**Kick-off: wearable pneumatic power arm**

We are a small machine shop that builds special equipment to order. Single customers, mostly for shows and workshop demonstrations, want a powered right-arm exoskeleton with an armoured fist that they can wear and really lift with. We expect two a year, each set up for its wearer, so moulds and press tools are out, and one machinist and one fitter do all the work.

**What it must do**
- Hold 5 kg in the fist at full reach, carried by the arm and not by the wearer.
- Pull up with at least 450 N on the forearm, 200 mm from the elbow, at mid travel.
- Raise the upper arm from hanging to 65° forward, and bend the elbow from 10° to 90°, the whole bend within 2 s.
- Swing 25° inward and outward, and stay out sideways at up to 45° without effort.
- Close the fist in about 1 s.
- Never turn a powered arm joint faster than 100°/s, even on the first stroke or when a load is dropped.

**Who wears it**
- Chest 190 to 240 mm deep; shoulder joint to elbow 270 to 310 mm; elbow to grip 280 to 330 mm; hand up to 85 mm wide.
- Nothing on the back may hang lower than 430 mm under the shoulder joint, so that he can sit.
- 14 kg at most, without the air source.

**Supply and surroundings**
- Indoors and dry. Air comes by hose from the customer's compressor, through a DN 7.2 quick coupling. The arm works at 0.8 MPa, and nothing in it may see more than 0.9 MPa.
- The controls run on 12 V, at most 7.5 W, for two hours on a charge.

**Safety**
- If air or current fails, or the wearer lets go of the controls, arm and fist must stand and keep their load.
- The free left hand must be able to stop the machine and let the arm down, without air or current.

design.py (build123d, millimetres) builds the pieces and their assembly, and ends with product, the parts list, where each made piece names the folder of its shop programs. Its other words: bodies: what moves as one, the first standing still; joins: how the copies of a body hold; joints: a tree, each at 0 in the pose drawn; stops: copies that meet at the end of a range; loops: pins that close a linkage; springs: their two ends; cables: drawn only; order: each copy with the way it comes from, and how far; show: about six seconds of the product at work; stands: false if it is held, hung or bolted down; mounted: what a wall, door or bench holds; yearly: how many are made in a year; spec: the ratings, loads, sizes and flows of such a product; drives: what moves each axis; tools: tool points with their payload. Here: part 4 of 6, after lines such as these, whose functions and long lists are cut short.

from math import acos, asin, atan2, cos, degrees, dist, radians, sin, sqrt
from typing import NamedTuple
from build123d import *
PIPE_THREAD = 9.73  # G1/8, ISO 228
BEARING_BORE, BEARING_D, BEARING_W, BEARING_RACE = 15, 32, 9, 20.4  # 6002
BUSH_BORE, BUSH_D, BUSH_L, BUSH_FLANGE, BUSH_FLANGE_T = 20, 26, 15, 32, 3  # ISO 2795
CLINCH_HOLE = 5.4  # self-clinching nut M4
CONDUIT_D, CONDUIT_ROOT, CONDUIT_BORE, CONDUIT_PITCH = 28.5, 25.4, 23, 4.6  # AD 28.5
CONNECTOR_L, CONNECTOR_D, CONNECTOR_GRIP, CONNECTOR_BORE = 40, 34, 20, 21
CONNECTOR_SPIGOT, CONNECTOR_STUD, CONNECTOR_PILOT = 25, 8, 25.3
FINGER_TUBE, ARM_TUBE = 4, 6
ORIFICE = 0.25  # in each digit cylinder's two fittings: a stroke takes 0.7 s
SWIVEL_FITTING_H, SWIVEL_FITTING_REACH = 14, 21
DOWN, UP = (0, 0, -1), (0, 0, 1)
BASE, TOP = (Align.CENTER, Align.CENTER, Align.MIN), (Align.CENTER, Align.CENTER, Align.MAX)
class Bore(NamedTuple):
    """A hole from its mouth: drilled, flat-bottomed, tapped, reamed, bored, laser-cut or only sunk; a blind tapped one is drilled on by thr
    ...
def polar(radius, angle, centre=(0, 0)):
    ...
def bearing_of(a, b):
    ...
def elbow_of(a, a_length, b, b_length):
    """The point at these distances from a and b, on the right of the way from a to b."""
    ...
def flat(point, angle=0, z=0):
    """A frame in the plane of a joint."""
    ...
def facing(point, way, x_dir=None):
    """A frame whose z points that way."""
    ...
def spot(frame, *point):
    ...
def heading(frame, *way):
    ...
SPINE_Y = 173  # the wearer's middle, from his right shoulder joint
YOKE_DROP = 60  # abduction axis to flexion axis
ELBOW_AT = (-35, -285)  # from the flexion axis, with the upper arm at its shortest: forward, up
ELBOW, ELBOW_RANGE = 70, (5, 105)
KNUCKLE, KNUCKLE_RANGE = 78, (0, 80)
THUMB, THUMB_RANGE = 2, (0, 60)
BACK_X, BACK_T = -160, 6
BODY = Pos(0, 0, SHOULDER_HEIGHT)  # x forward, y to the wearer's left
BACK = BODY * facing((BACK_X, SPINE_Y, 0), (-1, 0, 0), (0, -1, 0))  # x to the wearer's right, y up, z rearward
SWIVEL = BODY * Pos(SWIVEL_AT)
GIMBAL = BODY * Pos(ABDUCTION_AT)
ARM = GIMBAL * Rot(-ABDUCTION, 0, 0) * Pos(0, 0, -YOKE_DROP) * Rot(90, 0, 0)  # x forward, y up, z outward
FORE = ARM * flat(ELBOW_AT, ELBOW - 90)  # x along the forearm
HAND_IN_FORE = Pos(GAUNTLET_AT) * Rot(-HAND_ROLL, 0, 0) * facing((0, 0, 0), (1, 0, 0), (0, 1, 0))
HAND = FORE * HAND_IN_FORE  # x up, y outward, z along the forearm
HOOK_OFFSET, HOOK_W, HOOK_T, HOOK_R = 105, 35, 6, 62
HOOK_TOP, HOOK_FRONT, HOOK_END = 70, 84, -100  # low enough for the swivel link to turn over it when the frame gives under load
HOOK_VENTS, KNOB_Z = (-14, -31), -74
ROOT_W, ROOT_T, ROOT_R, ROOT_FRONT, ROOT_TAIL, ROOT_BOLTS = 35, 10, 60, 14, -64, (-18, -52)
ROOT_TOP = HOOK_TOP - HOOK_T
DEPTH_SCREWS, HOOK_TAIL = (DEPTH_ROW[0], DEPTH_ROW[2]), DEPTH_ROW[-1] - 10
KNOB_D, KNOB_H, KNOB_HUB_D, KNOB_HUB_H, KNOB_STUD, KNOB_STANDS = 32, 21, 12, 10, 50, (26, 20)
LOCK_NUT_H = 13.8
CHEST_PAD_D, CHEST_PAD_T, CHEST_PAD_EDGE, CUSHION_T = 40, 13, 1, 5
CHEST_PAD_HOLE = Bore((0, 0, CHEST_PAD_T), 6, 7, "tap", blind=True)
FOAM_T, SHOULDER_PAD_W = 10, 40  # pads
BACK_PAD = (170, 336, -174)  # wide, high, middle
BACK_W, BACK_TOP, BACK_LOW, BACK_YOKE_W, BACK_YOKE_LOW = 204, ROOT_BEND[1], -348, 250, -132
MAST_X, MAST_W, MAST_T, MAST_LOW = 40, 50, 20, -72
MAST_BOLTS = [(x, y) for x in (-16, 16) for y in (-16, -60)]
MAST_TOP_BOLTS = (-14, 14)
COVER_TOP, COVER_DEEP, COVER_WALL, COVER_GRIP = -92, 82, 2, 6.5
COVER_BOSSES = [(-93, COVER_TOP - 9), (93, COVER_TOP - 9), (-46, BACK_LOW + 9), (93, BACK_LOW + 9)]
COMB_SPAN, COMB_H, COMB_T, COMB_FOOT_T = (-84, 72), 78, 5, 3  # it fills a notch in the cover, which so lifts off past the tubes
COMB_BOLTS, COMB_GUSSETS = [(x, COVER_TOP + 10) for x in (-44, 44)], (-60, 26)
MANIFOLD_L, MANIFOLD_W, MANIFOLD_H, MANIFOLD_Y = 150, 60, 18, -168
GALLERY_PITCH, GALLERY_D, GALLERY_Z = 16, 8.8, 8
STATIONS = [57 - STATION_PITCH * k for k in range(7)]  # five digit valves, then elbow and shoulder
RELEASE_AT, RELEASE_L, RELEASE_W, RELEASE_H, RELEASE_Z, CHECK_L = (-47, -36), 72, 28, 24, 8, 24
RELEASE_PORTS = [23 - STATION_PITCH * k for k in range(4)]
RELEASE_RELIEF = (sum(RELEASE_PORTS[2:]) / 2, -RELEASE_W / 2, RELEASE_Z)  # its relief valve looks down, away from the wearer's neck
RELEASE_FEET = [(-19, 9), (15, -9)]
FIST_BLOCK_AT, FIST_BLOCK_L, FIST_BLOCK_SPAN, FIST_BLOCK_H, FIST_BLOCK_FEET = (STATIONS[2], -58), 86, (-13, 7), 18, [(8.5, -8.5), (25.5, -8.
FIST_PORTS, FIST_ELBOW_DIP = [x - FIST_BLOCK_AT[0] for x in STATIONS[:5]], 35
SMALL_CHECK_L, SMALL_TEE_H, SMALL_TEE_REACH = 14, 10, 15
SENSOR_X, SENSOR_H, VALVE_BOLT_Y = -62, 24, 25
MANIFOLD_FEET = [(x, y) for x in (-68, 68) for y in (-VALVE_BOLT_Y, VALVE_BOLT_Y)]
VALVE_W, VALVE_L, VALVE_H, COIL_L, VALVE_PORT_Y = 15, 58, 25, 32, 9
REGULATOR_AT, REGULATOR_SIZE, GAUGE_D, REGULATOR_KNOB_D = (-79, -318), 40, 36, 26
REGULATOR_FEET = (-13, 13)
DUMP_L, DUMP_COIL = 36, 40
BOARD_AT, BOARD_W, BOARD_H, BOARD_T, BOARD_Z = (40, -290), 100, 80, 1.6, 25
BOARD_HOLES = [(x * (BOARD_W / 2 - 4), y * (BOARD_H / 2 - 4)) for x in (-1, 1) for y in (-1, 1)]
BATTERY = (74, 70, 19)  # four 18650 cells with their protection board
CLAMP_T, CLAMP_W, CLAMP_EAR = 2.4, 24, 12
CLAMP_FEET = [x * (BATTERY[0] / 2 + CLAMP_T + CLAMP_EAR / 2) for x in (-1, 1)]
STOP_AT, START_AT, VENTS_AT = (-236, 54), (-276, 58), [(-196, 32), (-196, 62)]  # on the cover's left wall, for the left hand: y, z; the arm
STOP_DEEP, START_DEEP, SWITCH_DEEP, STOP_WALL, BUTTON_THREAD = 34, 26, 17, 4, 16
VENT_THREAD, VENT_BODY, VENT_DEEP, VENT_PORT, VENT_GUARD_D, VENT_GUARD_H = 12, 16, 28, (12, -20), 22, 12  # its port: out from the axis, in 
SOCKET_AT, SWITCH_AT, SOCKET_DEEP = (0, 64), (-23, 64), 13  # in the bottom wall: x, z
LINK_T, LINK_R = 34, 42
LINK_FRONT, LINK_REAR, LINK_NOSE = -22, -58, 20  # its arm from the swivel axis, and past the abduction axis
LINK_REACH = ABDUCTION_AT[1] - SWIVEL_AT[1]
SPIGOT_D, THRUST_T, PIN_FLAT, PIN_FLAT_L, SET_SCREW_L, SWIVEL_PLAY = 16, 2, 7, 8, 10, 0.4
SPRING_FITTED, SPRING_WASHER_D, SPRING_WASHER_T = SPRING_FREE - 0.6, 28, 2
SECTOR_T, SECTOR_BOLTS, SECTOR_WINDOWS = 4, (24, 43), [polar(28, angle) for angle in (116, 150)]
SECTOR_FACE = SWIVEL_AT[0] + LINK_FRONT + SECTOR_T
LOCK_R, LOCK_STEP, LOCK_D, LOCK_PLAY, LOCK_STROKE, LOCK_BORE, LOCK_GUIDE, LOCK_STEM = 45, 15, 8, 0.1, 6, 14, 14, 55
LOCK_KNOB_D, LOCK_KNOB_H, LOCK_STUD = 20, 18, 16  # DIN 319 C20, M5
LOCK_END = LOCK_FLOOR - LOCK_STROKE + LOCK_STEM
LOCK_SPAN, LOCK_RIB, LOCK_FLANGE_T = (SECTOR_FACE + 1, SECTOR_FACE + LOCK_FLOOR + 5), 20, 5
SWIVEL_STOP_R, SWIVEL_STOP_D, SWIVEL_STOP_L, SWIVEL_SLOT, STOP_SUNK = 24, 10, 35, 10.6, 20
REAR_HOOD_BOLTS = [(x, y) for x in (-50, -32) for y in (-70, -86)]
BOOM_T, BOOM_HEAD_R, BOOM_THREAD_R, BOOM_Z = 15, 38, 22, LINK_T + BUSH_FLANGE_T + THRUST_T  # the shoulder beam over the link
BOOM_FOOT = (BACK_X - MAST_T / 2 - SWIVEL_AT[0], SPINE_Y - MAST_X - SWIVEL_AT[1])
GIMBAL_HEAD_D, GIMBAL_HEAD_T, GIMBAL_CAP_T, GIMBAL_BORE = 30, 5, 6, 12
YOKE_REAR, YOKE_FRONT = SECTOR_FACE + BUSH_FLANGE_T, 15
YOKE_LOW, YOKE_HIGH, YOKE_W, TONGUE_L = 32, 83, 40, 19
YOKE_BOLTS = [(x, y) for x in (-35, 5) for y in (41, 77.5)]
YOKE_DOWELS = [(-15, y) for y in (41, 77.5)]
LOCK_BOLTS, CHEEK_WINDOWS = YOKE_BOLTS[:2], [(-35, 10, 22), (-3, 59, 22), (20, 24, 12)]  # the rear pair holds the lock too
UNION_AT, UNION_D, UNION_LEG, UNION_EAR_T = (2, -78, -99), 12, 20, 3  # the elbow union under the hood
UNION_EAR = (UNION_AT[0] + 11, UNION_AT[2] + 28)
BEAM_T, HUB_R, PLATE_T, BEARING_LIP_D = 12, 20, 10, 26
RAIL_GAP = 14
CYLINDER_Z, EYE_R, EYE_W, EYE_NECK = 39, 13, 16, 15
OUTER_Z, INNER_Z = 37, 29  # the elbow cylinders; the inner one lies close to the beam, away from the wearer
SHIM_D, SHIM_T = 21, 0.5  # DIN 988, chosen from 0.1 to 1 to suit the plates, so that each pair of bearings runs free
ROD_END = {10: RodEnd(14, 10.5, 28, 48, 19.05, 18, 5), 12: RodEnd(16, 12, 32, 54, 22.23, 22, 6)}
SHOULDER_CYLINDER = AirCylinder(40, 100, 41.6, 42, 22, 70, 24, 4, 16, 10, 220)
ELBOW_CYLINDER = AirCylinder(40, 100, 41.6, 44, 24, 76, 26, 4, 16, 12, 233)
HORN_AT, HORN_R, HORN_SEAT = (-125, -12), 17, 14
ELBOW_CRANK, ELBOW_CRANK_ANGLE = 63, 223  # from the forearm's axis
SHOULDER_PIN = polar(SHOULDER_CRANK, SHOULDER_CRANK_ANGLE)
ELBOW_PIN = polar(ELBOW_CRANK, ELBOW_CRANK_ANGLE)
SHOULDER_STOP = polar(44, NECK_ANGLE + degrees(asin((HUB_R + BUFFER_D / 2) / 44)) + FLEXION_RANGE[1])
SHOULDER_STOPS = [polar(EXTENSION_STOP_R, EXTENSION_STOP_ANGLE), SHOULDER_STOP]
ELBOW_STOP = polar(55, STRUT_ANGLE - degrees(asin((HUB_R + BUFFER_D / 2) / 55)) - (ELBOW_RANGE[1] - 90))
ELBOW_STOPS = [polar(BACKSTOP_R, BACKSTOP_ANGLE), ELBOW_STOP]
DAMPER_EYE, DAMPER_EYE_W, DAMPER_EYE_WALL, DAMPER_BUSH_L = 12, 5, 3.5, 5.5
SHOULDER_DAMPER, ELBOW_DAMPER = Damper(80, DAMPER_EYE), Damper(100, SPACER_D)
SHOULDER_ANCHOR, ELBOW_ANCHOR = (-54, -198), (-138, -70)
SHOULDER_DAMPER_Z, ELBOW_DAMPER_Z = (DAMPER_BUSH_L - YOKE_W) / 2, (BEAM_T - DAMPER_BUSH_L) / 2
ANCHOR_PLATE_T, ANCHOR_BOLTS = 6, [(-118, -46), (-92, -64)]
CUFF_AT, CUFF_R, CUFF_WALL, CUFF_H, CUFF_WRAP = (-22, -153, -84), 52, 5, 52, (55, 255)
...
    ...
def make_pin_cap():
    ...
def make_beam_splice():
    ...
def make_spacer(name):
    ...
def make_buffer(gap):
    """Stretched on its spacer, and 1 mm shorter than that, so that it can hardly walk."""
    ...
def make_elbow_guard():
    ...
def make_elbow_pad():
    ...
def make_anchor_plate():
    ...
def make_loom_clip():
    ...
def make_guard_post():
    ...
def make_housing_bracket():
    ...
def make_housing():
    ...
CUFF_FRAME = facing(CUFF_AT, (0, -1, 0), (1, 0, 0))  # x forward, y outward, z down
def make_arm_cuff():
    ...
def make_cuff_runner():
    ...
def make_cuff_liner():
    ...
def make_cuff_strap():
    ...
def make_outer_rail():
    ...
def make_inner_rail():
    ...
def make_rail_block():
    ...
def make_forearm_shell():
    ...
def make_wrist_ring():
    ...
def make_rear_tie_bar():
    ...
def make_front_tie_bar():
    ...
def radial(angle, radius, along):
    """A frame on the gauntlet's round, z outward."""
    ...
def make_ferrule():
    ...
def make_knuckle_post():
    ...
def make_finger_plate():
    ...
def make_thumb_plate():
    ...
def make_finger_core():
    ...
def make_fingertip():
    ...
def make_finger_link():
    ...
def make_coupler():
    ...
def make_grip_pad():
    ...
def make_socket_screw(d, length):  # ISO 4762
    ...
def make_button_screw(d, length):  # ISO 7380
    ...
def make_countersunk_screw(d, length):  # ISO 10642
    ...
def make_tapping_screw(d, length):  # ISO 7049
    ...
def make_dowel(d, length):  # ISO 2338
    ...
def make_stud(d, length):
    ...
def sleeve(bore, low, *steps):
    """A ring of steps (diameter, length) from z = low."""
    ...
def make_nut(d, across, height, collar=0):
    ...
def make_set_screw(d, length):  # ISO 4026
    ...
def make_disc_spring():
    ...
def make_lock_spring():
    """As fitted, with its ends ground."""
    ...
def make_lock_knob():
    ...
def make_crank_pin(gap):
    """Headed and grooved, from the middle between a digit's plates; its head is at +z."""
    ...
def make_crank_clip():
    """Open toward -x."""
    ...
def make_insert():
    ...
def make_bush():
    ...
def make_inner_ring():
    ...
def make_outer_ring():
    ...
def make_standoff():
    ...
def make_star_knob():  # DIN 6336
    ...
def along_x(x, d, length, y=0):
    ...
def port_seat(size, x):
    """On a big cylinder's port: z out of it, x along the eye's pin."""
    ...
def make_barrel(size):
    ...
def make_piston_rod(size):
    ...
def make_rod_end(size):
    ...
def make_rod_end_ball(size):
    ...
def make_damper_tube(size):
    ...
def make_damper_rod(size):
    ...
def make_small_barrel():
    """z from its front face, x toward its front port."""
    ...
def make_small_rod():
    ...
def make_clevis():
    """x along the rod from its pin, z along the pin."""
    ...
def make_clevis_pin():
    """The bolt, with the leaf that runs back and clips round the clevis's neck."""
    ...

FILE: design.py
def make_fitting():
    with BuildPart() as fitting:
        add(sleeve(2.5, -4, (5, 4), (FITTING_D, FITTING_H)))
        add(sleeve(ORIFICE, -4, (3, 1)))
        chamfer(fitting.edges().filter_by(GeomType.CIRCLE).group_by(Axis.Z)[-1].sort_by(SortBy.RADIUS)[-1], 0.6)
        add([peg((0, 0, FITTING_H), DOWN, d, depth) for d, depth in ((FINGER_TUBE + 0.2, 12), (FINGER_TUBE + 2, 4.5))], mode=Mode.SUBTRACT)
    return fitting.part


def make_collar(tube):
    """The release collar of a push-in fitting, from the body's mouth."""
    return sleeve(tube + 0.2, -4.5, (tube + 2, 5), (tube + 5.5, COLLAR_H - 0.5))


def make_barb_elbow():
    with BuildPart() as barb:
        hexagon(7, 0, BARB_H + 3)
        Cylinder(2.5, 3.5, align=TOP)
        add(peg((0, 0, BARB_H), (1, 0, 0), FINGER_TUBE, BARB_REACH))
        add([peg((0, 0, BARB_H), way, 1.8, 20) for way in ((1, 0, 0), DOWN)], mode=Mode.SUBTRACT)
        add(sleeve(ORIFICE, -3.5, (3, 1)))
    return barb.part


def make_arm_fitting(legs, needle=False):
    """A swivelling push-in fitting G1/8 for 6 mm tube: an elbow, a branch tee or a flow control."""
    with BuildPart() as fitting:
        Cylinder(PIPE_THREAD / 2, 6, align=TOP)
        hexagon(13, 0, 5)
        Cylinder(6.2, SWIVEL_FITTING_H + 6.6, align=BASE)
        for way in legs:
            add(facing((0, 0, SWIVEL_FITTING_H), (way, 0, 0)) * sleeve(1, 0, (12, SWIVEL_FITTING_REACH - 2.5), (8, 1), (10.5, 1.5)))
        if needle:
            Cylinder(4, SWIVEL_FITTING_H + 8, align=BASE)
            add(slab(-4, 4, -0.5, 0.5, SWIVEL_FITTING_H + 6.8, SWIVEL_FITTING_H + 8), mode=Mode.SUBTRACT)
        add(peg((0, 0, SWIVEL_FITTING_H), DOWN, 4, 30), mode=Mode.SUBTRACT)
        for way in legs:
            add([peg((way * x, 0, SWIVEL_FITTING_H), (way, 0, 0), d, 30) for x, d in ((0, 4.2), (6, ARM_TUBE + 0.2))], mode=Mode.SUBTRACT)
        if needle:
            add(peg((0, 0, 4), UP, 2.4, SWIVEL_FITTING_H))
    return fitting.part


def make_check_valve(d, stud, across, length):
    """Air passes only from its female thread to its stud."""
    with BuildPart() as valve:
        Cylinder(d / 2, stud, align=TOP)
        hexagon(across, 0, length)
        cut_holes([Bore((0, 0, length), d, stud + 2), Bore((0, 0, length), round(0.4 * d), length + stud)])
    return valve.part


def make_small_tee():
    """A swivelling push-in branch tee M5 for 4 mm tube."""
    run = facing((-SMALL_TEE_REACH, 0, SMALL_TEE_H), (1, 0, 0))
    with BuildPart() as tee:
        Cylinder(2.5, 4, align=TOP)
        hexagon(8, 0, 4)
        Cylinder(3.5, SMALL_TEE_H, align=BASE)
        add(run * sleeve(1, 0, (8, 1.5), (6, 1), (9, 2 * SMALL_TEE_REACH - 5), (6, 1), (8, 1.5)))
        add([peg((0, 0, SMALL_TEE_H), DOWN, 2, 20), run * peg((0, 0, 0), UP, 2.5, 2 * SMALL_TEE_REACH)], mode=Mode.SUBTRACT)
        add([peg((3 * way, 0, SMALL_TEE_H), (way, 0, 0), FINGER_TUBE + 0.2, SMALL_TEE_REACH) for way in (1, -1)], mode=Mode.SUBTRACT)
    return tee.part


def make_union():
    """An elbow union with a screw ear: legs along x and z."""
    ear = (UNION_EAR[0] - UNION_AT[0], UNION_EAR[1] - UNION_AT[2])
    seat = Plane.XZ.offset(UNION_D / 2)
    with BuildPart() as union:
        Box(UNION_D, UNION_D, UNION_D)
        add([peg((0, 0, 0), way, UNION_D - 0.2, UNION_LEG) for way in ((1, 0, 0), UP)])
        extrude(seat * belt((0, 0, 2), (ear[0] + 3, 0, 1), (*ear, 4)), -UNION_EAR_T)
        add(peg((ear[0], 0, ear[1]), (0, -1, 0), 3.2, UNION_D), mode=Mode.SUBTRACT)
        for way in (Vector(1, 0, 0), Vector(UP)):
            add([peg(way * start, way, d, UNION_LEG) for start, d in ((-2, 4), (6, ARM_TUBE + 0.2), (UNION_LEG - 4.5, ARM_TUBE + 2))], mode=Mode.SUBTRACT)
    return union.part


def make_port_part(*steps):
    """A silencer or relief valve on its G1/8 stud."""
    with BuildPart() as part:
        Cylinder(PIPE_THREAD / 2, 6, align=TOP)
        hexagon(12, 0, 5)
        add(turned(stepped(5, *steps)))
        add(peg((0, 0, 3), DOWN, 5, 9), mode=Mode.SUBTRACT)
    return part.part


def make_port_plug():
    with BuildPart() as plug:
        Cylinder(PIPE_THREAD / 2, 7, align=TOP)
        hexagon(5, -4, 4, Mode.SUBTRACT)
    return plug.part


def make_sensor():
    return turned(stepped(-5, (5, 5), (13, SENSOR_H)))


def make_valve(tube):
    with BuildPart() as valve:
        Box(VALVE_W, VALVE_L, VALVE_H, align=BASE)
        with Locations(*[(0, end * (VALVE_L + COIL_L) / 2, 2) for end in (-1, 1)]):
            Box(VALVE_W - 1, COIL_L, VALVE_H - 4, align=BASE)
        with Locations((0, -VALVE_PORT_Y, VALVE_H), (0, VALVE_PORT_Y, VALVE_H)):
            Cylinder(tube / 2 + 3, COLLAR_H, align=BASE)
            Cylinder(tube / 2 + 0.1, 24, mode=Mode.SUBTRACT)
        cut_holes([*[Bore((0, k * VALVE_BOLT_Y, VALVE_H), 3.2, VALVE_H) for k in (-1, 1)], *[Bore((0, k * GALLERY_PITCH, 0), 4, 6, along=UP) for k in (-1, 0, 1)]])
    return valve.part


def make_regulator():
    """Filter and regulator with its gauge, upright: air comes in from -x and leaves toward +x, and the bowl hangs down with its drain."""
    half = REGULATOR_SIZE / 2
    with BuildPart() as regulator:
        Box(REGULATOR_SIZE, REGULATOR_SIZE, REGULATOR_SIZE, align=BASE)
        add(facing((0, 0, half), (0, 1, 0)) * turned(stepped(0, (REGULATOR_KNOB_D - 4, half + 11), (REGULATOR_KNOB_D, 20), edge=2)))
        add(facing((0, 0, half), (0, -1, 0)) * turned(stepped(0, (REGULATOR_KNOB_D, half + 34), edge=5)))
        add(peg((0, 0, half), (0, -1, 0), 7, half + 42))
        add(turned(stepped(half, (12, COVER_DEEP - 16 - half), (GAUGE_D, 18), edge=1)))
        cut_holes([*[Bore((x, 0, 0), 4, 8, along=UP) for x in REGULATOR_FEET], *[Bore((end * half, 0, half), PIPE_THREAD, 8, along=(-end, 0, 0)) for end in (-1, 1)]])
    return regulator.part


def make_air_plug():  # DN 7.2 coupling plug
    with BuildPart() as plug:
        add(sleeve(5, -6, (PIPE_THREAD, 6), (12, 12), (9.5, 4), (12, 3), (10, 9)))
        hexagon(14, 0, 5)
        Cylinder(2.5, 100, mode=Mode.SUBTRACT)
    return plug.part


def make_dump_valve():
    """On its G1/8 stud; the coil stands toward x, the outlet is a push-in port toward -y."""
    with BuildPart() as valve:
        Cylinder(PIPE_THREAD / 2, 6, align=TOP)
        Box(22, 22, DUMP_L, align=BASE)
        add(along_x(0, 20, DUMP_COIL).moved(Pos(0, 0, DUMP_L / 2)))
        cut_holes([Bore((0, -11, DUMP_L / 2), ARM_TUBE + 0.2, 12, along=(0, 1, 0)), Bore((0, 0, -6), 5, 12, along=UP)])
    return valve.part


def make_battery():
    with BuildPart() as battery:
        Box(*BATTERY, align=BASE)
        fillet(battery.edges().filter_by(Axis.Y), 6)
    return battery.part


def make_stop_button():
    with BuildPart() as button:
        add(turned(stepped(-10, (16, 10), (20, 5), (13, 8), (30, 14), edge=0.5)))
        fillet(button.edges().filter_by(GeomType.CIRCLE).group_by(Axis.Z)[-2], 0.4)
        add(peg((0, 0, -10), DOWN, 15, STOP_DEEP - 10))
    return button.part


def make_start_button():
    with BuildPart() as button:
        add(turned(stepped(-START_DEEP, (BUTTON_THREAD - 2, START_DEEP - 15), (BUTTON_THREAD, 15), (BUTTON_THREAD + 2, 1.5), edge=0.4)))
        add(sleeve(11, 1, (13, 1)), mode=Mode.SUBTRACT)  # the lamp's ring
    return button.part


def make_release_valve():
    """From the panel's outer face, with its push-in port toward x; it vents round its button."""
    reach, along = VENT_PORT
    with BuildPart() as valve:
        add(turned(stepped(-VENT_DEEP, (VENT_BODY, VENT_DEEP - COVER_WALL), (VENT_THREAD, COVER_WALL + 5), (5, 2), (10, VENT_GUARD_H - 9))))
        add(peg((0, 0, along), (1, 0, 0), ARM_TUBE + 5, reach))
        add(peg((0, 0, along), (1, 0, 0), ARM_TUBE + 0.2, reach), mode=Mode.SUBTRACT)
    return valve.part


def make_release_guard():
    """The valve's nut is a collar that stands above the button."""
    return turned(stepped(0, (VENT_GUARD_D, VENT_GUARD_H)), [Bore((0, 0, VENT_GUARD_H), d, depth) for d, depth in ((VENT_THREAD, VENT_GUARD_H), (VENT_GUARD_D - 3, VENT_GUARD_H - 4))])


def make_rocker_switch():
    with BuildPart() as switch:
        Box(21, 15, 2, align=BASE)
        Box(19, 12.7, 11, align=TOP)
        extrude(polygon([(-8.3, 2), (8.3, 2), (8.3, 5), (-8.3, 3)], Plane.XZ), 5, both=True)
        with Locations((-3.5, 0), (3.5, 0)):
            Box(0.8, 4.8, SWITCH_DEEP, align=TOP)
    return switch.part


def make_charge_socket():  # 5.5 x 2.1
    with BuildPart() as socket:
        add(turned(stepped(-SOCKET_DEEP, (6.5, SOCKET_DEEP - 8), (8, 8), (10, 2), edge=0.1)))
        add(sleeve(2.1, -8, (5.7, 10)), mode=Mode.SUBTRACT)
    return socket.part


def make_enable_switch():
    return turned(stepped(-GRIP_SWITCH_L, (7, GRIP_SWITCH_L), (12.5, 1.5), (11, 3), edge=0.8))


def make_rocker():
    """Its cross-shaped hat tilts four ways."""
    base = turned(stepped(-GRIP_SWITCH_L, (7, GRIP_SWITCH_L), (10, 1.5), (3, 3), edge=0.4))
    with BuildPart() as rocker:
        add(base)
        with Locations((0, 0, 4)), PolarLocations(0, 2, angular_range=180):
            Box(10, 3.6, 2.5, align=BASE)
    return rocker.part


# ---------------------------------------------------------------- conduits


def make_cable_tie():
    """Its foot stands toward x."""
    foot = TIE_AT[1] - SHELL_SECTIONS[2][2]
    with BuildPart() as tie:
        add(sleeve(11.2, -1.8, (13.2, 3.6)))
        add(slab(6, foot, -3.5, 3.5, -3.5, 3.5))
        add(along_x(foot, TIE_HOLE + 0.08, 6))
    return tie.part


def make_connector():
    with BuildPart() as connector:
        add(turned(stepped(-CONNECTOR_STUD, (CONNECTOR_SPIGOT, CONNECTOR_STUD), (CONNECTOR_D - 4, 10), (CONNECTOR_D, CONNECTOR_L - 10), edge=1)))
        hexagon(CONNECTOR_D - 2, 0, 7)
        with Locations((0, 0, 12)), PolarLocations(CONNECTOR_D / 2, 7, 60, 240, endpoint=True):  # ribs to grip
            Box(1.6, 2, CONNECTOR_L - 15, align=BASE)
        add(slab(0, CONNECTOR_D / 2 + 2, -7, 7, CONNECTOR_L - 15, CONNECTOR_L - 4))  # the catch
        add(slab(CONNECTOR_D / 2, CONNECTOR_D, -4, 4, CONNECTOR_L - 12, CONNECTOR_L - 7), mode=Mode.SUBTRACT)
        Cylinder(CONNECTOR_BORE / 2, 3 * CONNECTOR_L, mode=Mode.SUBTRACT)
        add(peg((0, 0, CONNECTOR_L), DOWN, CONDUIT_D, CONNECTOR_GRIP), mode=Mode.SUBTRACT)
        groove, wall = CONNECTOR_L - CONNECTOR_GRIP + 2 * CONDUIT_PITCH, CONDUIT_D / 2  # its barb lies in the conduit's second groove
        revolve(polygon([(wall + 1, groove - 2), (wall + 1, groove + 2), (wall - 1, groove)], Plane.XZ), Axis.Z)
    return connector.part


def conduit_line(first, points, last=None):
    """The middle line from a connector's floor through the points, and into a second connector if there is one."""
    mouths = [spot(first, 0, 0, CONNECTOR_L), *map(Vector, points), *([spot(last, 0, 0, CONNECTOR_L)] if last else [])]
    along = [0]
    for a, b in zip(mouths, mouths[1:]):
        along.append(along[-1] + (b - a).length)
    ends = [heading(first, *UP), heading(last, *DOWN) if last else Vector(CONDUIT_BEND).normalized()]
    edges = [Edge.make_line(spot(first, 0, 0, CONNECTOR_L - CONNECTOR_GRIP), mouths[0]), Edge.make_spline(mouths, ends, parameters=along, scale=False)]
    return Wire(edges + ([Edge.make_line(mouths[-1], spot(last, 0, 0, CONNECTOR_L - CONNECTOR_GRIP))] if last else []))


UPPER_LINE = conduit_line(HOUSING_CONNECTOR, UPPER_CONDUIT)
LOWER_LINE = conduit_line(PIPE_CONNECTORS[1], LOWER_CONDUIT, HAND_IN_FORE * DRUM_CONNECTOR)


def make_conduit(line):
    count = 6 * round(line.length / CONDUIT_PITCH / 3)
    planes, across = [], (line % 0).cross(Vector(0, 1, 1))
    for k in range(count + 1):
        way = line % (k / count)
        across = (across - way * across.dot(way)).normalized()
        planes.append(Plane(origin=line @ (k / count), x_dir=across, z_dir=way))
    outside = [Edge.make_circle((CONDUIT_D if k % 2 else CONDUIT_ROOT) / 2, plane) for k, plane in enumerate(planes)]
    inside = [Edge.make_circle(CONDUIT_BORE / 2, plane) for plane in planes[::6]]
    rims = outside + inside[::-1] + outside[:1]
    return Solid(Shell([Face.make_surface_from_curves(a, b) for a, b in zip(rims, rims[1:])]))


# ---------------------------------------------------------------- where the moving pieces stand

FLIP = Rot(180, 0, 0)


def strut(base, tip, size, z):
    """Frames of a big cylinder between two pins of the arm: barrel, rod, jam nut and rod end."""
    barrel = ARM * flat(base, bearing_of(base, tip), z)
    rod = barrel * Pos(dist(base, tip) - size.closed, 0, 0)
    return barrel, rod, rod * facing((size.rod_tip, 0, 0), (1, 0, 0), (0, 1, 0)), rod * Pos(size.closed, 0, 0)


def damper_frames(base, tip, size, z):
    """Tube and rod."""
    tube = ARM * flat(base, bearing_of(base, tip), z)
    return tube, tube * Pos(dist(base, tip) - size.closed, 0, 0)


def push_link(horn, crank, length):
    """The clevis pin and the link's frame, for a digit's crank pin at horn."""
    pin = (horn[0] - sqrt(length**2 - (crank - horn[1]) ** 2), crank)
    return flat(pin), flat(pin, bearing_of(pin, horn))


CRANK_AT = polar(ELBOW_CRANK, ELBOW_CRANK_ANGLE + ELBOW - 90, ELBOW_AT)
SHOULDER_BARREL, SHOULDER_ROD, SHOULDER_NUT, SHOULDER_EYE = strut(ELBOW_AT, SHOULDER_PIN, SHOULDER_CYLINDER, CYLINDER_Z)
ELBOW_BARRELS, ELBOW_RODS, ELBOW_NUTS, ELBOW_EYES = zip(*[strut(HORN_AT, CRANK_AT, ELBOW_CYLINDER, z) for z in (OUTER_Z, -INNER_Z)])
SHOULDER_PORTS = [SHOULDER_BARREL * port_seat(SHOULDER_CYLINDER, x) * Rot(0, 0, turn) for x, turn in zip(SHOULDER_CYLINDER.ports, (-90, -50))]
ELBOW_PORTS = [ELBOW_BARRELS[0] * port_seat(ELBOW_CYLINDER, x) * Rot(0, 0, 180) for x in ELBOW_CYLINDER.ports]
ELBOW_TEES = [ELBOW_BARRELS[1] * port_seat(ELBOW_CYLINDER, x) for x in ELBOW_CYLINDER.ports]
SHOULDER_TUBE, SHOULDER_PLUNGER = damper_frames(SHOULDER_ANCHOR, SHOULDER_STOPS[0], SHOULDER_DAMPER, SHOULDER_DAMPER_Z)
ELBOW_TUBE, ELBOW_PLUNGER = damper_frames(ELBOW_ANCHOR, CRANK_AT, ELBOW_DAMPER, ELBOW_DAMPER_Z)
ANCHOR_ENDS = [tube * FLIP * Pos(0, 0, DAMPER_BUSH_L / 2) for tube in (SHOULDER_TUBE, ELBOW_TUBE)]
GUARD = ARM * GUARD_FRAME
ELBOW_AXIS, HORN = ARM * Pos(ELBOW_AT), ARM * Pos(HORN_AT)
EYE_ENDS = [HORN * Pos(0, 0, HORN_OUT[0]), HORN * FLIP * Pos(0, 0, HORN_OUT[1]), ELBOW_AXIS * Pos(0, 0, EYE_OUT)]
SWIVEL_SEAT = SWIVEL * Pos(0, 0, BOOM_Z)
ABDUCTION_SEAT = SWIVEL * facing((LINK_FRONT, LINK_REACH, LINK_T / 2), (-1, 0, 0), UP)
GIMBAL_PINS = [SWIVEL_SEAT * flat((0, 0), -90, -THRUST_T), ABDUCTION_SEAT * Pos(0, 0, -SECTOR_T)]  # x toward the flat
SECTOR = SWIVEL * facing((LINK_FRONT, LINK_REACH, LINK_T / 2), (1, 0, 0), (0, 1, 0))
REST, LOCK = SECTOR * Pos(*REST_AT, SECTOR_T), ARM * facing((SECTOR_FACE, YOKE_DROP, LOCK_R), (1, 0, 0), (0, 1, 0))
SET_SCREWS = [at * facing((PIN_FLAT + SET_SCREW_L, 0, pin[2]), (1, 0, 0)) for at, pin in zip(GIMBAL_PINS, (SWIVEL_PIN, ABDUCTION_PIN))]
FRICTION_SEAT = ARM * facing((YOKE_FRONT + BUSH_FLANGE_T, YOKE_DROP, 0), (1, 0, 0))
UNION = GIMBAL * Pos(UNION_AT)

KNUCKLES = [HAND * frame for frame in FINGER_FRAMES]
FINGERS = [frame * Rot(0, 0, -KNUCKLE) for frame in KNUCKLES]
MIDDLE_JOINT = polar(SEGMENT_L, -KNUCKLE)
TIP_PIN = elbow_of(COUPLER_ROOT, COUPLER_L, MIDDLE_JOINT, dist(COUPLER_TIP, (0, 0)))
FINGERTIPS = [frame * flat(MIDDLE_JOINT, bearing_of(MIDDLE_JOINT, TIP_PIN) - bearing_of((0, 0), COUPLER_TIP)) for frame in KNUCKLES]
COUPLERS = [frame * flat(COUPLER_ROOT, bearing_of(COUPLER_ROOT, TIP_PIN)) for frame in KNUCKLES]
THUMB_ROOT = HAND * THUMB_FRAME
THUMB_LEVER = THUMB_ROOT * Rot(0, 0, THUMB)
CLEVISES, LINKS = zip(
    [THUMB_ROOT * at for at in push_link(polar(THUMB_CRANK, bearing_of((0, 0), THUMB_HORN) + THUMB), THUMB_CRANK, THUMB_LINK_L)],
    *[[frame * at for at in push_link(polar(FINGER_CRANK, bearing_of((0, 0), FINGER_HORN) - KNUCKLE), FINGER_CRANK, FINGER_LINK_L)] for frame in KNUCKLES],
)
SMALL_BARRELS = [HAND * flat(polar(BARREL_CIRCLE, angle), angle, NOSE_S) for angle in BARREL_ANGLES]
SMALL_TRAVELS = [(barrel.inverse() * clevis).position.Z - CLEVIS_BACK - CLEVIS_PIN for barrel, clevis in zip(SMALL_BARRELS, CLEVISES)]
FITTINGS = [HAND * radial(angle, BARREL_CIRCLE + SMALL_FLAT, PORT_S) for angle in BARREL_ANGLES]
BARBS = [barrel * flat((0, 0), BARB_TURN, -SMALL_L) * FLIP for barrel in SMALL_BARRELS]
FERRULES = [HAND * flat(polar(FERRULE_CIRCLE, angle), angle, DRUM_FRONT) for angle in BARREL_ANGLES]
THUMB_LEAN = polar(1, bearing_of((THUMB_KNEE - THUMB_R - 3, 0), THUMB_TIP))
PADS = [
    THUMB_LEVER * facing((THUMB_R, THUMB_TIP[0], THUMB_TIP[1]), (1, 0, 0), (0, *THUMB_LEAN)) * Pos(4 - PAD_L / 2, 0, 0),
    *[tip * facing((TIP_L - 7 - PAD_L / 2, 0.5 - SEGMENT_R, 0), (0, -1, 0), (1, 0, 0)) for tip in FINGERTIPS],
    THUMB_LEVER * facing((THUMB_R, THUMB_KNEE + PAD_L / 2, 0), (1, 0, 0), (0, 1, 0)),
]
CRANKS = [  # z toward the pin's head, x forward
    root * flat(polar(dist(horn, (0, 0)), bearing_of((0, 0), horn) + turn)) * (FLIP if k < 3 else Pos())
    for k, (root, horn, turn) in enumerate([(THUMB_ROOT, THUMB_HORN, THUMB), *[(frame, FINGER_HORN, -KNUCKLE) for frame in KNUCKLES]])
]
CRANK_GAPS = [THUMB_GAP, *[FINGER_GAP] * 4]
HEEL = HAND * Pos(HEEL_X, sum(HEEL_BOLTS) / 2, PALM_S + PALM_T)

HOOKS = [BODY * Pos(0, SPINE_Y + side * HOOK_OFFSET, 0) for side in (-1, 1)]
KNOB_SEATS = [hook * facing((HOOK_FRONT, 0, KNOB_Z), (1, 0, 0)) for hook in HOOKS]
CHEST_PADS = [at * Pos(0, 0, stand - KNOB_STUD + CHEST_PAD_HOLE.depth - CHEST_PAD_T) for at, stand in zip(KNOB_SEATS, KNOB_STANDS)]
HOOK_SCREWS = [(x, y) for x in (HOOK_OFFSET, -HOOK_OFFSET) for y in ROOT_BOLTS]
MANIFOLD, RELEASE = BACK * Pos(0, MANIFOLD_Y, 0), BACK * Pos(RELEASE_AT)
RELEASE_TEES = [RELEASE * flat((x, 0), 90, RELEASE_H + CHECK_L) for x in RELEASE_PORTS]
FIST_BLOCK = BACK * Pos(*FIST_BLOCK_AT, MAST_T)
FIST_TEES = [FIST_BLOCK * flat((x, 0), 90, FIST_BLOCK_H + SMALL_CHECK_L) for x in FIST_PORTS]
RELEASE_ELBOWS = [RELEASE * facing((RELEASE_L / 2, 0, RELEASE_Z), (1, 0, 0), (0, -1, 0)), FIST_BLOCK * facing((-FIST_BLOCK_L / 2, 0, RELEASE_Z), (-1, 0, 0), (0, *polar(-1, FIST_ELBOW_DIP)))]
RELEASE_RELIEFS = [RELEASE * facing(RELEASE_RELIEF, (0, -1, 0)), FIST_BLOCK * facing((FIST_BLOCK_L / 2, 0, RELEASE_Z), (1, 0, 0))]
VALVES = [MANIFOLD * Pos(x, 0, MANIFOLD_H) for x in STATIONS]
REGULATOR, BOARD = BACK * Pos(REGULATOR_AT), BACK * Pos(BOARD_AT)
DUMP_VALVE = REGULATOR * facing((REGULATOR_SIZE / 2, 0, REGULATOR_SIZE / 2), (1, 0, 0), UP)
STOP_BUTTON, START_BUTTON, *VENTS = [BACK * facing((-BACK_W / 2, *at), (-1, 0, 0), (0, 1, 0)) for at in (STOP_AT, START_AT, *VENTS_AT)]
SOCKET, ROCKER = [BACK * facing((x, BACK_LOW, z), (0, -1, 0), UP) for x, z in (SOCKET_AT, SWITCH_AT)]


def gallery(end, k):
    return MANIFOLD * facing((end * MANIFOLD_L / 2, k * GALLERY_PITCH, GALLERY_Z), (end, 0, 0), (0, -1, 0))


def both(frame, z):
    """On the two faces of a fork, each with z outward."""
    return [frame * Pos(0, 0, z), frame * FLIP * Pos(0, 0, z)]


def under_back(points):
    return [BACK * Pos(*at, -BACK_T) * FLIP for at in points]


if __name__ == "__main__":
    hook, shoulder_pad, chest_pad, star_knob = make_shoulder_hook(), make_shoulder_pad(), make_chest_pad(), make_star_knob()
    hook_root, cushion, set_screw, runner = make_hook_root(), make_chest_cushion(), make_set_screw(6, SET_SCREW_L), make_cuff_runner()
    knurled_nut, lock_nut, pad_nut, clevis_nut = sleeve(6, 0, (12, LOCK_NUT_H - 6), (24, 6)), make_nut(6, 10, 5.2, 1.8), make_nut(6, 10, 3), make_nut(5, 8, 2.5)
    sunk_m4, sunk_m4_25, sunk_m5, sunk_m6_14, sunk_m6_16, sunk_m6_20, sunk_m6_25, sunk_m8 = [
        make_countersunk_screw(*size) for size in ((4, 12), (4, 25), (5, 12), (6, 14), (6, 16), (6, 20), (6, 25), (8, 20))]
    button_m3_6, button_m3_10, button_m3_12, button_m4_8, button_m4_10, button_m4_12, button_m4_20, button_m4_25, button_m5, button_m6 = [
        make_button_screw(*size) for size in ((3, 6), (3, 10), (3, 12), (4, 8), (4, 10), (4, 12), (4, 20), (4, 25), (5, 16), (6, 12))]
    cap_m3_12, cap_m3_30, cap_m4_12, cap_m4_20, cap_m4_25, cap_m5_25, cap_m5_60, cap_m5_65, cap_m6_20, cap_m6_35, cap_m6_60, cap_m8 = [
        make_socket_screw(*size) for size in ((3, 12), (3, 30), (4, 12), (4, 20), (4, 25), (5, 25), (5, 60), (5, 65), (6, 20), (6, 35), (6, 60), (8, 30))]
    digit_valve, arm_valve, silencer, port_plug = make_valve(FINGER_TUBE), make_valve(ARM_TUBE), make_port_part((11, 14)), make_port_plug()
    relief_valve = make_port_part((12, 12), (9, 5))
    insert, standoff, bush, inner_ring, outer_ring = make_insert(), make_standoff(), make_bush(), make_inner_ring(), make_outer_ring()
    gimbal_cap, pin_cap, washer, shim = make_gimbal_cap(), make_pin_cap(), sleeve(6.4, 0, (18, 1.6)), sleeve(BEARING_BORE + 0.1, 0, (SHIM_D, SHIM_T))
    buffer, check_valve, plain_tee, plain_elbow = make_buffer(RAIL_GAP), make_check_valve(PIPE_THREAD, 6, 14, CHECK_L), make_arm_fitting([1, -1]), make_arm_fitting([1])
    small_check, small_tee, release_valve, release_guard, rocker = make_check_valve(5, 4, 8, SMALL_CHECK_L), make_small_tee(), make_release_valve(), make_release_guard(), make_rocker()
    crank_washer, rail_washer, clinch_nut = sleeve(10.5, 0, (20, 2)), sleeve(6.4, 0, (12, 1.6)), sleeve(4, -0.9, (CLINCH_HOLE, 0.9), (7.9, 2))
    spacers = {name: make_spacer(name) for name in (*SPACERS, *JOURNALS)}
    elbow_barrel, elbow_rod, elbow_eye, elbow_ball = [make(ELBOW_CYLINDER) for make in (make_barrel, make_piston_rod, make_rod_end, make_rod_end_ball)]
    jam_nut, flow_control, tee, connector = make_nut(12, 18, 6), make_arm_fitting([1], needle=True), make_arm_fitting([1, -1], needle=True), make_connector()
    small_barrel, small_rod, nose_nut, clevis, barb = make_small_barrel(), make_small_rod(), make_nut(SMALL_NOSE, 14, 4), make_clevis(), make_barb_elbow()
    fitting, collar, arm_collar, ferrule = make_fitting(), make_collar(FINGER_TUBE), make_collar(ARM_TUBE), make_ferrule()
    rear_tie_bar, front_tie_bar, stud = make_rear_tie_bar(), make_front_tie_bar(), make_stud(5, 30)
    post, finger_plate, finger_core, fingertip, finger_link, coupler = make_knuckle_post(), make_finger_plate(), make_finger_core(), make_fingertip(), make_finger_link(), make_coupler()
    thumb_plate, grip_pad, core_screw = make_thumb_plate(), make_grip_pad(), make_tapping_screw(2.2, 6.5)
    clevis_pin, crank_pin, crank_clip = make_clevis_pin(), make_crank_pin(FINGER_GAP), make_crank_clip()
    link_spacer, thumb_spacer = [sleeve(PIN_D + 0.2, 0, (LINK_SPACER_D, length)) for length in (LINK_SPACER_L, THUMB_SPACER_L)]
    cheek_dowel, finger_pin, thumb_pin, coupler_pin = [
        Pos(0, 0, -length / 2) * make_dowel(d, length) for d, length in ((5, 60), (PIN_D, 20), (PIN_D, 14), (COUPLER_PIN_D, 14))]

    assembly = Compound(children=[
        BACK * make_back_plate(),  # Back plate-1
        BACK * Pos(0, BACK_PAD[2], -BACK_T - FOAM_T) * make_back_pad(),  # Back pad-1
        BODY * Pos(0, SPINE_Y, 0) * make_hip_belt(),  # Hip belt-1
        BODY * Pos(0, SPINE_Y, 0) * make_side_strap(),  # Side strap-1
        *[at * hook_root for at in HOOKS],  # Hook root
        *[at * sunk_m6_25 for at in under_back(HOOK_SCREWS)],  # Hook screw
        *[BACK * Pos(*at, ROOT_T) * lock_nut for at in HOOK_SCREWS],  # Hook nut
        *[at * hook for at in HOOKS],  # Shoulder hook
        *[at * Pos(x, 0, ROOT_TOP - ROOT_T) * FLIP * sunk_m6_16 for at in HOOKS for x in DEPTH_SCREWS],  # Depth screw
        *[at * Pos(SHOULDER_PAD_X, 0, ROOT_TOP - ROOT_T - FOAM_T) * shoulder_pad for at in HOOKS],  # Shoulder pad
        *[at * Pos(0, 0, stand) * star_knob for at, stand in zip(KNOB_SEATS, KNOB_STANDS)],  # Star knob
        *[at * knurled_nut for at in KNOB_SEATS],  # Knurled lock nut
        *[at * chest_pad for at in CHEST_PADS],  # Chest pad
        *[at * cushion for at in CHEST_PADS],  # Chest cushion
        *[at * Pos(0, 0, CHEST_PAD_T) * pad_nut for at in CHEST_PADS],  # Pad jam nut
        BACK * Pos(MAST_X, 0, 0) * make_mast(),  # Mast-1
        *[at * sunk_m6_20 for at in under_back([(MAST_X + x, y) for x, y in MAST_BOLTS])],  # Mast screw
        SWIVEL_SEAT * make_shoulder_beam(),  # Shoulder beam-1
        *[SWIVEL_SEAT * Pos(BOOM_FOOT[0], BOOM_FOOT[1] + y, BOOM_T) * cap_m8 for y in MAST_TOP_BOLTS],  # Beam screw
        MANIFOLD * make_manifold(),  # Manifold-1
        *[at * sunk_m4 for at in under_back([(x, MANIFOLD_Y + y) for x, y in MANIFOLD_FEET])],  # Manifold screw
        *[at * digit_valve for at in VALVES[:5]],  # Digit valve
        *[at * arm_valve for at in VALVES[5:]],  # Arm valve
        *[at * Pos(0, y, VALVE_H) * cap_m3_30 for at in VALVES for y in (-VALVE_BOLT_Y, VALVE_BOLT_Y)],  # Valve screw
        *[gallery(1, k) * silencer for k in (-1, 1)],  # Silencer
        *[gallery(-1, k) * port_plug for k in (-1, 1)],  # Port plug
        *[at * relief_valve for at in (gallery(1, 0), *RELEASE_RELIEFS)],  # Relief valve
        gallery(-1, 0) * plain_elbow,  # Inlet elbow-1
        RELEASE * make_release_block(),  # Release block-1
        *[at * sunk_m4 for at in under_back([(RELEASE_AT[0] + x, RELEASE_AT[1] + y) for x, y in RELEASE_FEET])],  # Release block screw
        *[at * Pos(0, 0, -CHECK_L) * check_valve for at in RELEASE_TEES],  # Release check valve
        *[at * plain_tee for at in RELEASE_TEES],  # Release tee
        FIST_BLOCK * make_fist_release_block(),  # Fist release block-1
        *[FIST_BLOCK * Pos(*at, FIST_BLOCK_H) * cap_m4_25 for at in FIST_BLOCK_FEET],  # Fist block screw
        *[at * Pos(0, 0, -SMALL_CHECK_L) * small_check for at in FIST_TEES],  # Digit check valve
        *[at * small_tee for at in FIST_TEES],  # Digit tee
        *[at * plain_elbow for at in RELEASE_ELBOWS],  # Release elbow
        MANIFOLD * Pos(SENSOR_X, 0, MANIFOLD_H) * make_sensor(),  # Pressure sensor-1
        REGULATOR * make_regulator(),  # Regulator-1
        *[at * sunk_m4 for at in under_back([(REGULATOR_AT[0] + x, REGULATOR_AT[1]) for x in REGULATOR_FEET])],  # Regulator screw
        REGULATOR * facing((-REGULATOR_SIZE / 2, 0, REGULATOR_SIZE / 2), (-1, 0, 0)) * make_air_plug(),  # Air plug-1
        DUMP_VALVE * make_dump_valve(),  # Dump valve-1
        BOARD * make_battery(),  # Battery-1
        BOARD * make_battery_clamp(),  # Battery clamp-1
        *[BOARD * Pos(x, 0, CLAMP_T) * button_m4_8 for x in CLAMP_FEET],  # Clamp screw
        *[BOARD * Pos(at) * standoff for at in BOARD_HOLES],  # Standoff
        BOARD * Pos(0, 0, BOARD_Z) * make_control_board(),  # Control board-1
        *[BOARD * Pos(*at, BOARD_Z + BOARD_T) * button_m3_6 for at in BOARD_HOLES],  # Board screw
        BACK * make_tube_comb(),  # Tube comb-1
        *[BACK * Pos(*at, COMB_FOOT_T) * button_m4_8 for at in COMB_BOLTS],  # Comb screw
        BACK * make_back_cover(),  # Back cover-1
        *[BACK * Pos(*at, COVER_GRIP) * cap_m4_12 for at in COVER_BOSSES],  # Cover screw
        STOP_BUTTON * make_stop_button(),  # Stop button-1
        STOP_BUTTON * Pos(0, 0, COVER_WALL - STOP_WALL) * sleeve(16, -COVER_WALL - 4, (20, 4)),  # Stop button ring-1
        START_BUTTON * make_start_button(),  # Start button-1
        START_BUTTON * Pos(0, 0, -COVER_WALL) * FLIP * make_nut(BUTTON_THREAD, 19, 3),  # Start button nut-1
        *[at * release_valve for at in VENTS],  # Release valve
        *[at * release_guard for at in VENTS],  # Release valve collar
        ROCKER * make_rocker_switch(),  # Main switch-1
        SOCKET * make_charge_socket(),  # Charge socket-1
        SOCKET * Pos(0, 0, -COVER_WALL) * FLIP * make_nut(8, 13, 4),  # Socket nut-1
        GIMBAL_PINS[0] * make_swivel_pin(),  # Swivel pin-1
        GIMBAL_PINS[1] * make_abduction_pin(),  # Abduction pin-1
        GIMBAL_PINS[0] * make_thrust_washer(),  # Thrust washer-1
        SECTOR * make_lock_sector(),  # Lock sector-1
        *[SECTOR * Pos(x, 0, SECTOR_T) * sunk_m5 for x in SECTOR_BOLTS],  # Sector screw
        REST * spacers["Rest spacer"],  # Rest spacer-1
        REST * Pos(0, 0, SPACERS["Rest spacer"][2]) * cap_m6_20,  # Rest screw-1
        *[at * set_screw for at in SET_SCREWS],  # Gimbal set screw
        FRICTION_SEAT * sleeve(BUSH_BORE + 0.1, 0, (SPRING_WASHER_D, SPRING_WASHER_T)),  # Friction washer-1
        FRICTION_SEAT * Pos(0, 0, SPRING_WASHER_T) * make_disc_spring(),  # Disc spring-1
        *[at * gimbal_cap for at in (SWIVEL_SEAT * Pos(0, 0, BOOM_T), ABDUCTION_SEAT * Pos(0, 0, LINK_FRONT - LINK_REAR))],  # Gimbal cap
        *[at * Pos(0, 0, GIMBAL_CAP_T) * sunk_m8 for at in (SWIVEL_SEAT * Pos(0, 0, BOOM_T), ABDUCTION_SEAT * Pos(0, 0, LINK_FRONT - LINK_REAR))],  # Gimbal screw
        SWIVEL * make_swivel_link(),  # Swivel link-1
        SWIVEL * Pos(0, 0, LINK_T) * make_swivel_plate(),  # Swivel plate-1
        *[at * bush for at in both(SWIVEL * Pos(0, 0, LINK_T / 2), LINK_T / 2)],  # Swivel bush
        SWIVEL * Pos(SWIVEL_STOP_R, 0, LINK_T - STOP_SUNK) * make_dowel(SWIVEL_STOP_D, SWIVEL_STOP_L),  # Swivel stop-1
        REAR_HOOD * make_rear_hood(),  # Rear hood-1
        *[SWIVEL * Pos(*at, LINK_T + REAR_HOOD_GRIP) * cap_m5_25 for at in REAR_HOOD_BOLTS],  # Rear hood screw
        ARM * make_yoke_block(),  # Yoke block-1
        *[ARM * facing((x, YOKE_DROP, 0), (way, 0, 0)) * bush for x, way in ((YOKE_FRONT, 1), (YOKE_REAR, -1))],  # Abduction bush
        ARM * Pos(0, 0, YOKE_W / 2) * make_outer_cheek(),  # Outer cheek-1
        ARM * Pos(0, 0, -YOKE_W / 2) * make_inner_cheek(),  # Inner cheek-1
        *[ARM * Pos(*at, CHEEK_OUT) * cap_m5_60 for at in YOKE_BOLTS if at not in LOCK_BOLTS],  # Cheek screw
        ARM * make_lock_housing(),  # Lock housing-1
        *[ARM * Pos(*at, CHEEK_OUT + LOCK_FLANGE_T) * cap_m5_65 for at in LOCK_BOLTS],  # Long cheek screw
        LOCK * make_lock_bolt(),  # Lock bolt-1
        LOCK * Pos(0, 0, LOCK_GUIDE) * make_lock_spring(),  # Lock spring-1
        LOCK * Pos(0, 0, LOCK_END + LOCK_STUD / 2) * make_stud(5, LOCK_STUD),  # Lock stud-1
        LOCK * Pos(0, 0, LOCK_END) * make_lock_knob(),  # Lock knob-1
        *[ARM * Pos(at) * cheek_dowel for at in YOKE_DOWELS],  # Cheek dowel
        GIMBAL * make_hood(),  # Hood-1
        *[GIMBAL * at * Pos(0, 0, HOOD_GRIP) * cap_m4_20 for at in HOOD_SEATS],  # Hood screw
        UNION * make_union(),  # Union-1
        *[UNION * facing(Vector(way) * UNION_LEG, way) * arm_collar for way in ((1, 0, 0), UP)],  # Union collar
        GIMBAL * facing((UNION_EAR[0], UNION_AT[1] - UNION_D / 2 + UNION_EAR_T, UNION_EAR[1]), (0, 1, 0)) * make_tapping_screw(2.9, 9.5),  # Union screw-1
        ARM * Pos(*SHOULDER_STOP, -YOKE_W / 2) * spacers["Shoulder stop spacer"],  # Shoulder stop spacer-1
        ARM * Pos(SHOULDER_STOP) * make_buffer(YOKE_W),  # Shoulder buffer-1
        ARM * Pos(*SHOULDER_STOPS[0], DAMPER_BUSH_L - YOKE_W / 2) * spacers["Extension stop spacer"],  # Extension stop spacer-1
        ARM * Pos(*SHOULDER_STOPS[0], DAMPER_BUSH_L / 2) * make_buffer(YOKE_W - DAMPER_BUSH_L),  # Extension buffer-1
        *[at * buffer for at in (*[FORE * Pos(stop) for stop in ELBOW_STOPS], REST * Pos(0, 0, BUSH_FLANGE_T + PLATE_T / 2))],  # Buffer
        *[ARM * Pos(*at, CHEEK_OUT) * cap_m6_60 for at in SHOULDER_STOPS],  # Shoulder stop screw
        *[at * crank_washer for at in both(SHOULDER_EYE, ROD_END[10].ball_w / 2)[::-1]],  # Crank washer
        SHOULDER_EYE * Pos(0, 0, ROD_END[10].ball_w / 2 + 2) * make_socket_screw(10, 40),  # Shoulder crank bolt-1
        ARM * Pos(*SHOULDER_PIN, YOKE_W / 2) * FLIP * make_nut(10, 16, 8.4, 3),  # Shoulder crank nut-1
        *[at * outer_ring for at in both(ARM, CHEEK_OUT - BEARING_W) + both(FORE, RAIL_OUT - BEARING_W)],  # Bearing outer ring
        *[at * inner_ring for at in both(ARM, CHEEK_OUT - BEARING_W) + both(ELBOW_AXIS, RAIL_OUT - BEARING_W)],  # Bearing inner ring
        ARM * make_beam(),  # Beam-1
        ARM * make_elbow_beam(),  # Elbow beam-1
        ARM * make_beam_splice(),  # Beam splice-1
        *[ARM * Pos(*at, -BEAM_T / 2) * FLIP * sunk_m6_20 for at in SPLICE_BOLTS],  # Splice screw
        *[ARM * Pos(*at, -BEAM_T / 2) * FLIP * sunk_m6_20 for at in LENGTH_BOLTS],  # Length screw
        ELBOW_AXIS * make_foot_pin(),  # Foot pin-1
        ARM * make_flexion_pin(),  # Flexion pin-1
        ELBOW_AXIS * make_elbow_pin(),  # Elbow pin-1
        HORN * make_horn_pin(),  # Horn pin-1
        *[at * shim for at in both(ARM, BEAM_T / 2) + both(ELBOW_AXIS, BEAM_T / 2)],  # Bearing shim
        *[at * spacers["Shoulder bearing spacer"] for at in both(ARM, BEAM_T / 2 + SHIM_T)],  # Shoulder bearing spacer
        *[at * spacers["Elbow bearing spacer"] for at in both(ELBOW_AXIS, BEAM_T / 2 + SHIM_T)],  # Elbow bearing spacer
        HORN * Pos(0, 0, BEAM_T / 2) * spacers["Horn spacer"],  # Horn spacer-1
        HORN * FLIP * Pos(0, 0, BEAM_T / 2) * spacers["Inner horn spacer"],  # Inner horn spacer-1
        *[both(at, z)[1] * pin_cap for at, z in ((ARM, CHEEK_OUT), (ELBOW_AXIS, RAIL_OUT))],  # Pin cap
        *[both(at, z + PIN_CAP_T)[1] * sunk_m6_14 for at, z in ((ARM, CHEEK_OUT), (ELBOW_AXIS, RAIL_OUT))],  # Pin screw
        *[at * washer for at in EYE_ENDS + ANCHOR_ENDS],  # Eye washer
        *[at * Pos(0, 0, 1.6) * button_m6 for at in EYE_ENDS],  # Eye screw
        SHOULDER_BARREL * make_barrel(SHOULDER_CYLINDER),  # Shoulder cylinder-1
        SHOULDER_ROD * make_piston_rod(SHOULDER_CYLINDER),  # Shoulder piston rod-1
        SHOULDER_NUT * make_nut(10, 16, 5),  # Shoulder jam nut-1
        SHOULDER_EYE * make_rod_end(SHOULDER_CYLINDER),  # Shoulder rod end-1
        SHOULDER_EYE * make_rod_end_ball(SHOULDER_CYLINDER),  # Shoulder rod end ball-1
        *[at * elbow_barrel for at in ELBOW_BARRELS],  # Elbow cylinder
        *[at * elbow_rod for at in ELBOW_RODS],  # Elbow piston rod
        *[at * jam_nut for at in ELBOW_NUTS],  # Elbow jam nut
        *[at * elbow_eye for at in ELBOW_EYES],  # Elbow rod end
        *[at * elbow_ball for at in ELBOW_EYES],  # Elbow rod end ball
        *[at * flow_control for at in SHOULDER_PORTS + ELBOW_PORTS],  # Flow control
        *[at * tee for at in ELBOW_TEES],  # Branch tee
        SHOULDER_TUBE * make_damper_tube(SHOULDER_DAMPER),  # Shoulder damper-1
        SHOULDER_PLUNGER * make_damper_rod(SHOULDER_DAMPER),  # Shoulder damper rod-1
        ELBOW_TUBE * make_damper_tube(ELBOW_DAMPER),  # Elbow damper-1
        ELBOW_PLUNGER * make_damper_rod(ELBOW_DAMPER),  # Elbow damper rod-1
        *[at * spacers["Damper bush"] for at in (*[end * FLIP for end in ANCHOR_ENDS], ARM * Pos(*SHOULDER_STOPS[0], -YOKE_W / 2))],  # Damper bush
        FORE * Pos(*ELBOW_PIN, RAIL_GAP / 2) * FLIP * spacers["Crank bush"],  # Crank bush-1
        ARM * Pos(*SHOULDER_ANCHOR, -BEAM_T / 2) * FLIP * spacers["Damper spacer"],  # Damper spacer-1
        ANCHOR_ENDS[0] * Pos(0, 0, 1.6) * make_button_screw(6, 35),  # Damper screw-1
        ARM * Pos(0, 0, BEAM_T / 2) * make_anchor_plate(),  # Anchor plate-1
        *[ARM * Pos(*at, BEAM_T / 2 + ANCHOR_PLATE_T) * sunk_m6_16 for at in ANCHOR_BOLTS],  # Anchor plate screw
        ARM * Pos(*ELBOW_ANCHOR, BEAM_T / 2 + ANCHOR_PLATE_T) * sunk_m6_20,  # Anchor screw-1
        ANCHOR_ENDS[1] * Pos(0, 0, 1.6) * make_nut(6, 10, 5.2),  # Anchor nut-1
        ARM * CUFF_FRAME * make_arm_cuff(),  # Arm cuff-1
        ARM * CUFF_FRAME * make_cuff_liner(),  # Cuff liner-1
        ARM * CUFF_FRAME * make_cuff_strap(),  # Cuff strap-1
        *[ARM * Pos(CUFF_AT[0], y, -RUNNER_OUT) * insert for y in CUFF_BOLTS],  # Cuff insert

        *[ARM * Pos(CUFF_AT[0], y, 0) * runner for y in CUFF_BOLTS],  # Cuff runner
        *[ARM * Pos(CUFF_AT[0], y, RUNNER_OUT + RUNNER_FLANGE_T) * button_m4_20 for y in CUFF_BOLTS],  # Cuff screw
        GUARD * make_elbow_guard(),  # Elbow guard-1
        GUARD * make_elbow_pad(),  # Elbow pad-1
        *[GUARD * Pos(*at, ELBOW_GUARD_Z) * spacers["Guard spacer"] for at in ELBOW_GUARD_BOLTS],  # Guard spacer
        *[GUARD * Pos(hole.at) * FLIP * sunk_m4_25 for hole in ELBOW_GUARD_HOLES],  # Elbow guard screw
        ARM * Pos(0, 0, CLIP_Z) * make_loom_clip(),  # Loom clip-1
        *[ARM * Pos(*at, CLIP_Z + LOOM_CLIP_T) * button_m4_12 for at in CLIP_BOLTS],  # Loom clip screw
        ARM * make_housing_bracket(),  # Housing bracket-1
        *[ARM * facing(hole.at, hole.along) * Pos(0, 0, BRACKET_T) * clinch_nut for hole in BRACKET_HOLES],  # Clinch nut
        *[ARM * Pos(*at, -BEAM_T / 2) * FLIP * button_m4_25 for at in BRACKET_BOLTS],  # Bracket screw
        ARM * Pos(*GUARD_BOLT, BEAM_T / 2) * make_guard_post(),  # Guard post-1
        ARM * Pos(*GUARD_BOLT, -BEAM_T / 2) * FLIP * button_m4_20,  # Guard post screw-1
        ARM * make_housing(),  # Housing-1
        *[ARM * Pos(*at, HOUSING_OUT) * button_m4_8 for at in (*HOUSING_BOLTS, GUARD_BOLT)],  # Housing screw
        *[at * connector for at in (ARM * HOUSING_CONNECTOR, FORE * PIPE_CONNECTORS[0], FORE * PIPE_CONNECTORS[1], HAND * DRUM_CONNECTOR)],  # Conduit connector
        ARM * make_conduit(UPPER_LINE),  # Upper conduit-1
        FORE * make_conduit(LOWER_LINE),  # Lower conduit-1
        FORE * Pos(0, 0, RAIL_GAP / 2) * make_outer_rail(),  # Outer rail-1
        FORE * Pos(0, 0, -RAIL_GAP / 2) * make_inner_rail(),  # Inner rail-1
        FORE * make_rail_block(),  # Rail block-1
        *[FORE * Pos(*at, RAIL_OUT) * rail_washer for at in (*RAIL_BOLTS, ELBOW_STOPS[0])],  # Rail washer
        *[FORE * Pos(*at, RAIL_OUT + 1.6) * cap_m6_35 for at in (*RAIL_BOLTS, ELBOW_STOPS[0])],  # Rail screw
        FORE * Pos(*ELBOW_STOP, RAIL_OUT) * make_countersunk_screw(6, 35),  # Elbow stop screw-1
        *[FORE * Pos(*at, -RAIL_GAP / 2) * spacers["Elbow stop spacer"] for at in ELBOW_STOPS],  # Elbow stop spacer
        FORE * Pos(*ELBOW_PIN, -RAIL_GAP / 2) * spacers["Elbow crank spacer"],  # Elbow crank spacer-1
        FORE * Pos(*ELBOW_PIN, RAIL_OUT) * spacers["Outer crank spacer"],  # Outer crank spacer-1
        FORE * Pos(*ELBOW_PIN, -RAIL_OUT) * FLIP * spacers["Inner crank spacer"],  # Inner crank spacer-1
        ELBOW_EYES[0] * Pos(0, 0, ROD_END[12].ball_w / 2) * make_socket_screw(12, 90),  # Elbow crank bolt-1
        ELBOW_EYES[1] * FLIP * Pos(0, 0, ROD_END[12].ball_w / 2) * jam_nut,  # Elbow crank nut-1
        FORE * make_forearm_shell(),  # Forearm shell-1
        *[FORE * facing((x, SHELL_SECTIONS[2][2], RAIL_OUT - PLATE_T / 2), (0, 1, 0)) * button_m4_10 for x in SHELL_TOP_BOLTS],  # Shell screw
        *[FORE * facing((x, SHELL_SECTIONS[2][2], z), (0, 1, 0)) * core_screw for x, z in TRIM_SCREWS],  # Trim screw
        FORE * Pos(*SHELL_SIDE_BOLT, SHELL_SECTIONS[0][3]) * make_socket_screw(4, 55),  # Shell side screw-1
        FORE * facing(TIE_AT, TIE_WAY, (0, -1, 0)) * make_cable_tie(),  # Cable tie-1
        HAND * Pos(0, 0, WRIST_S) * make_wrist_ring(),  # Wrist ring-1
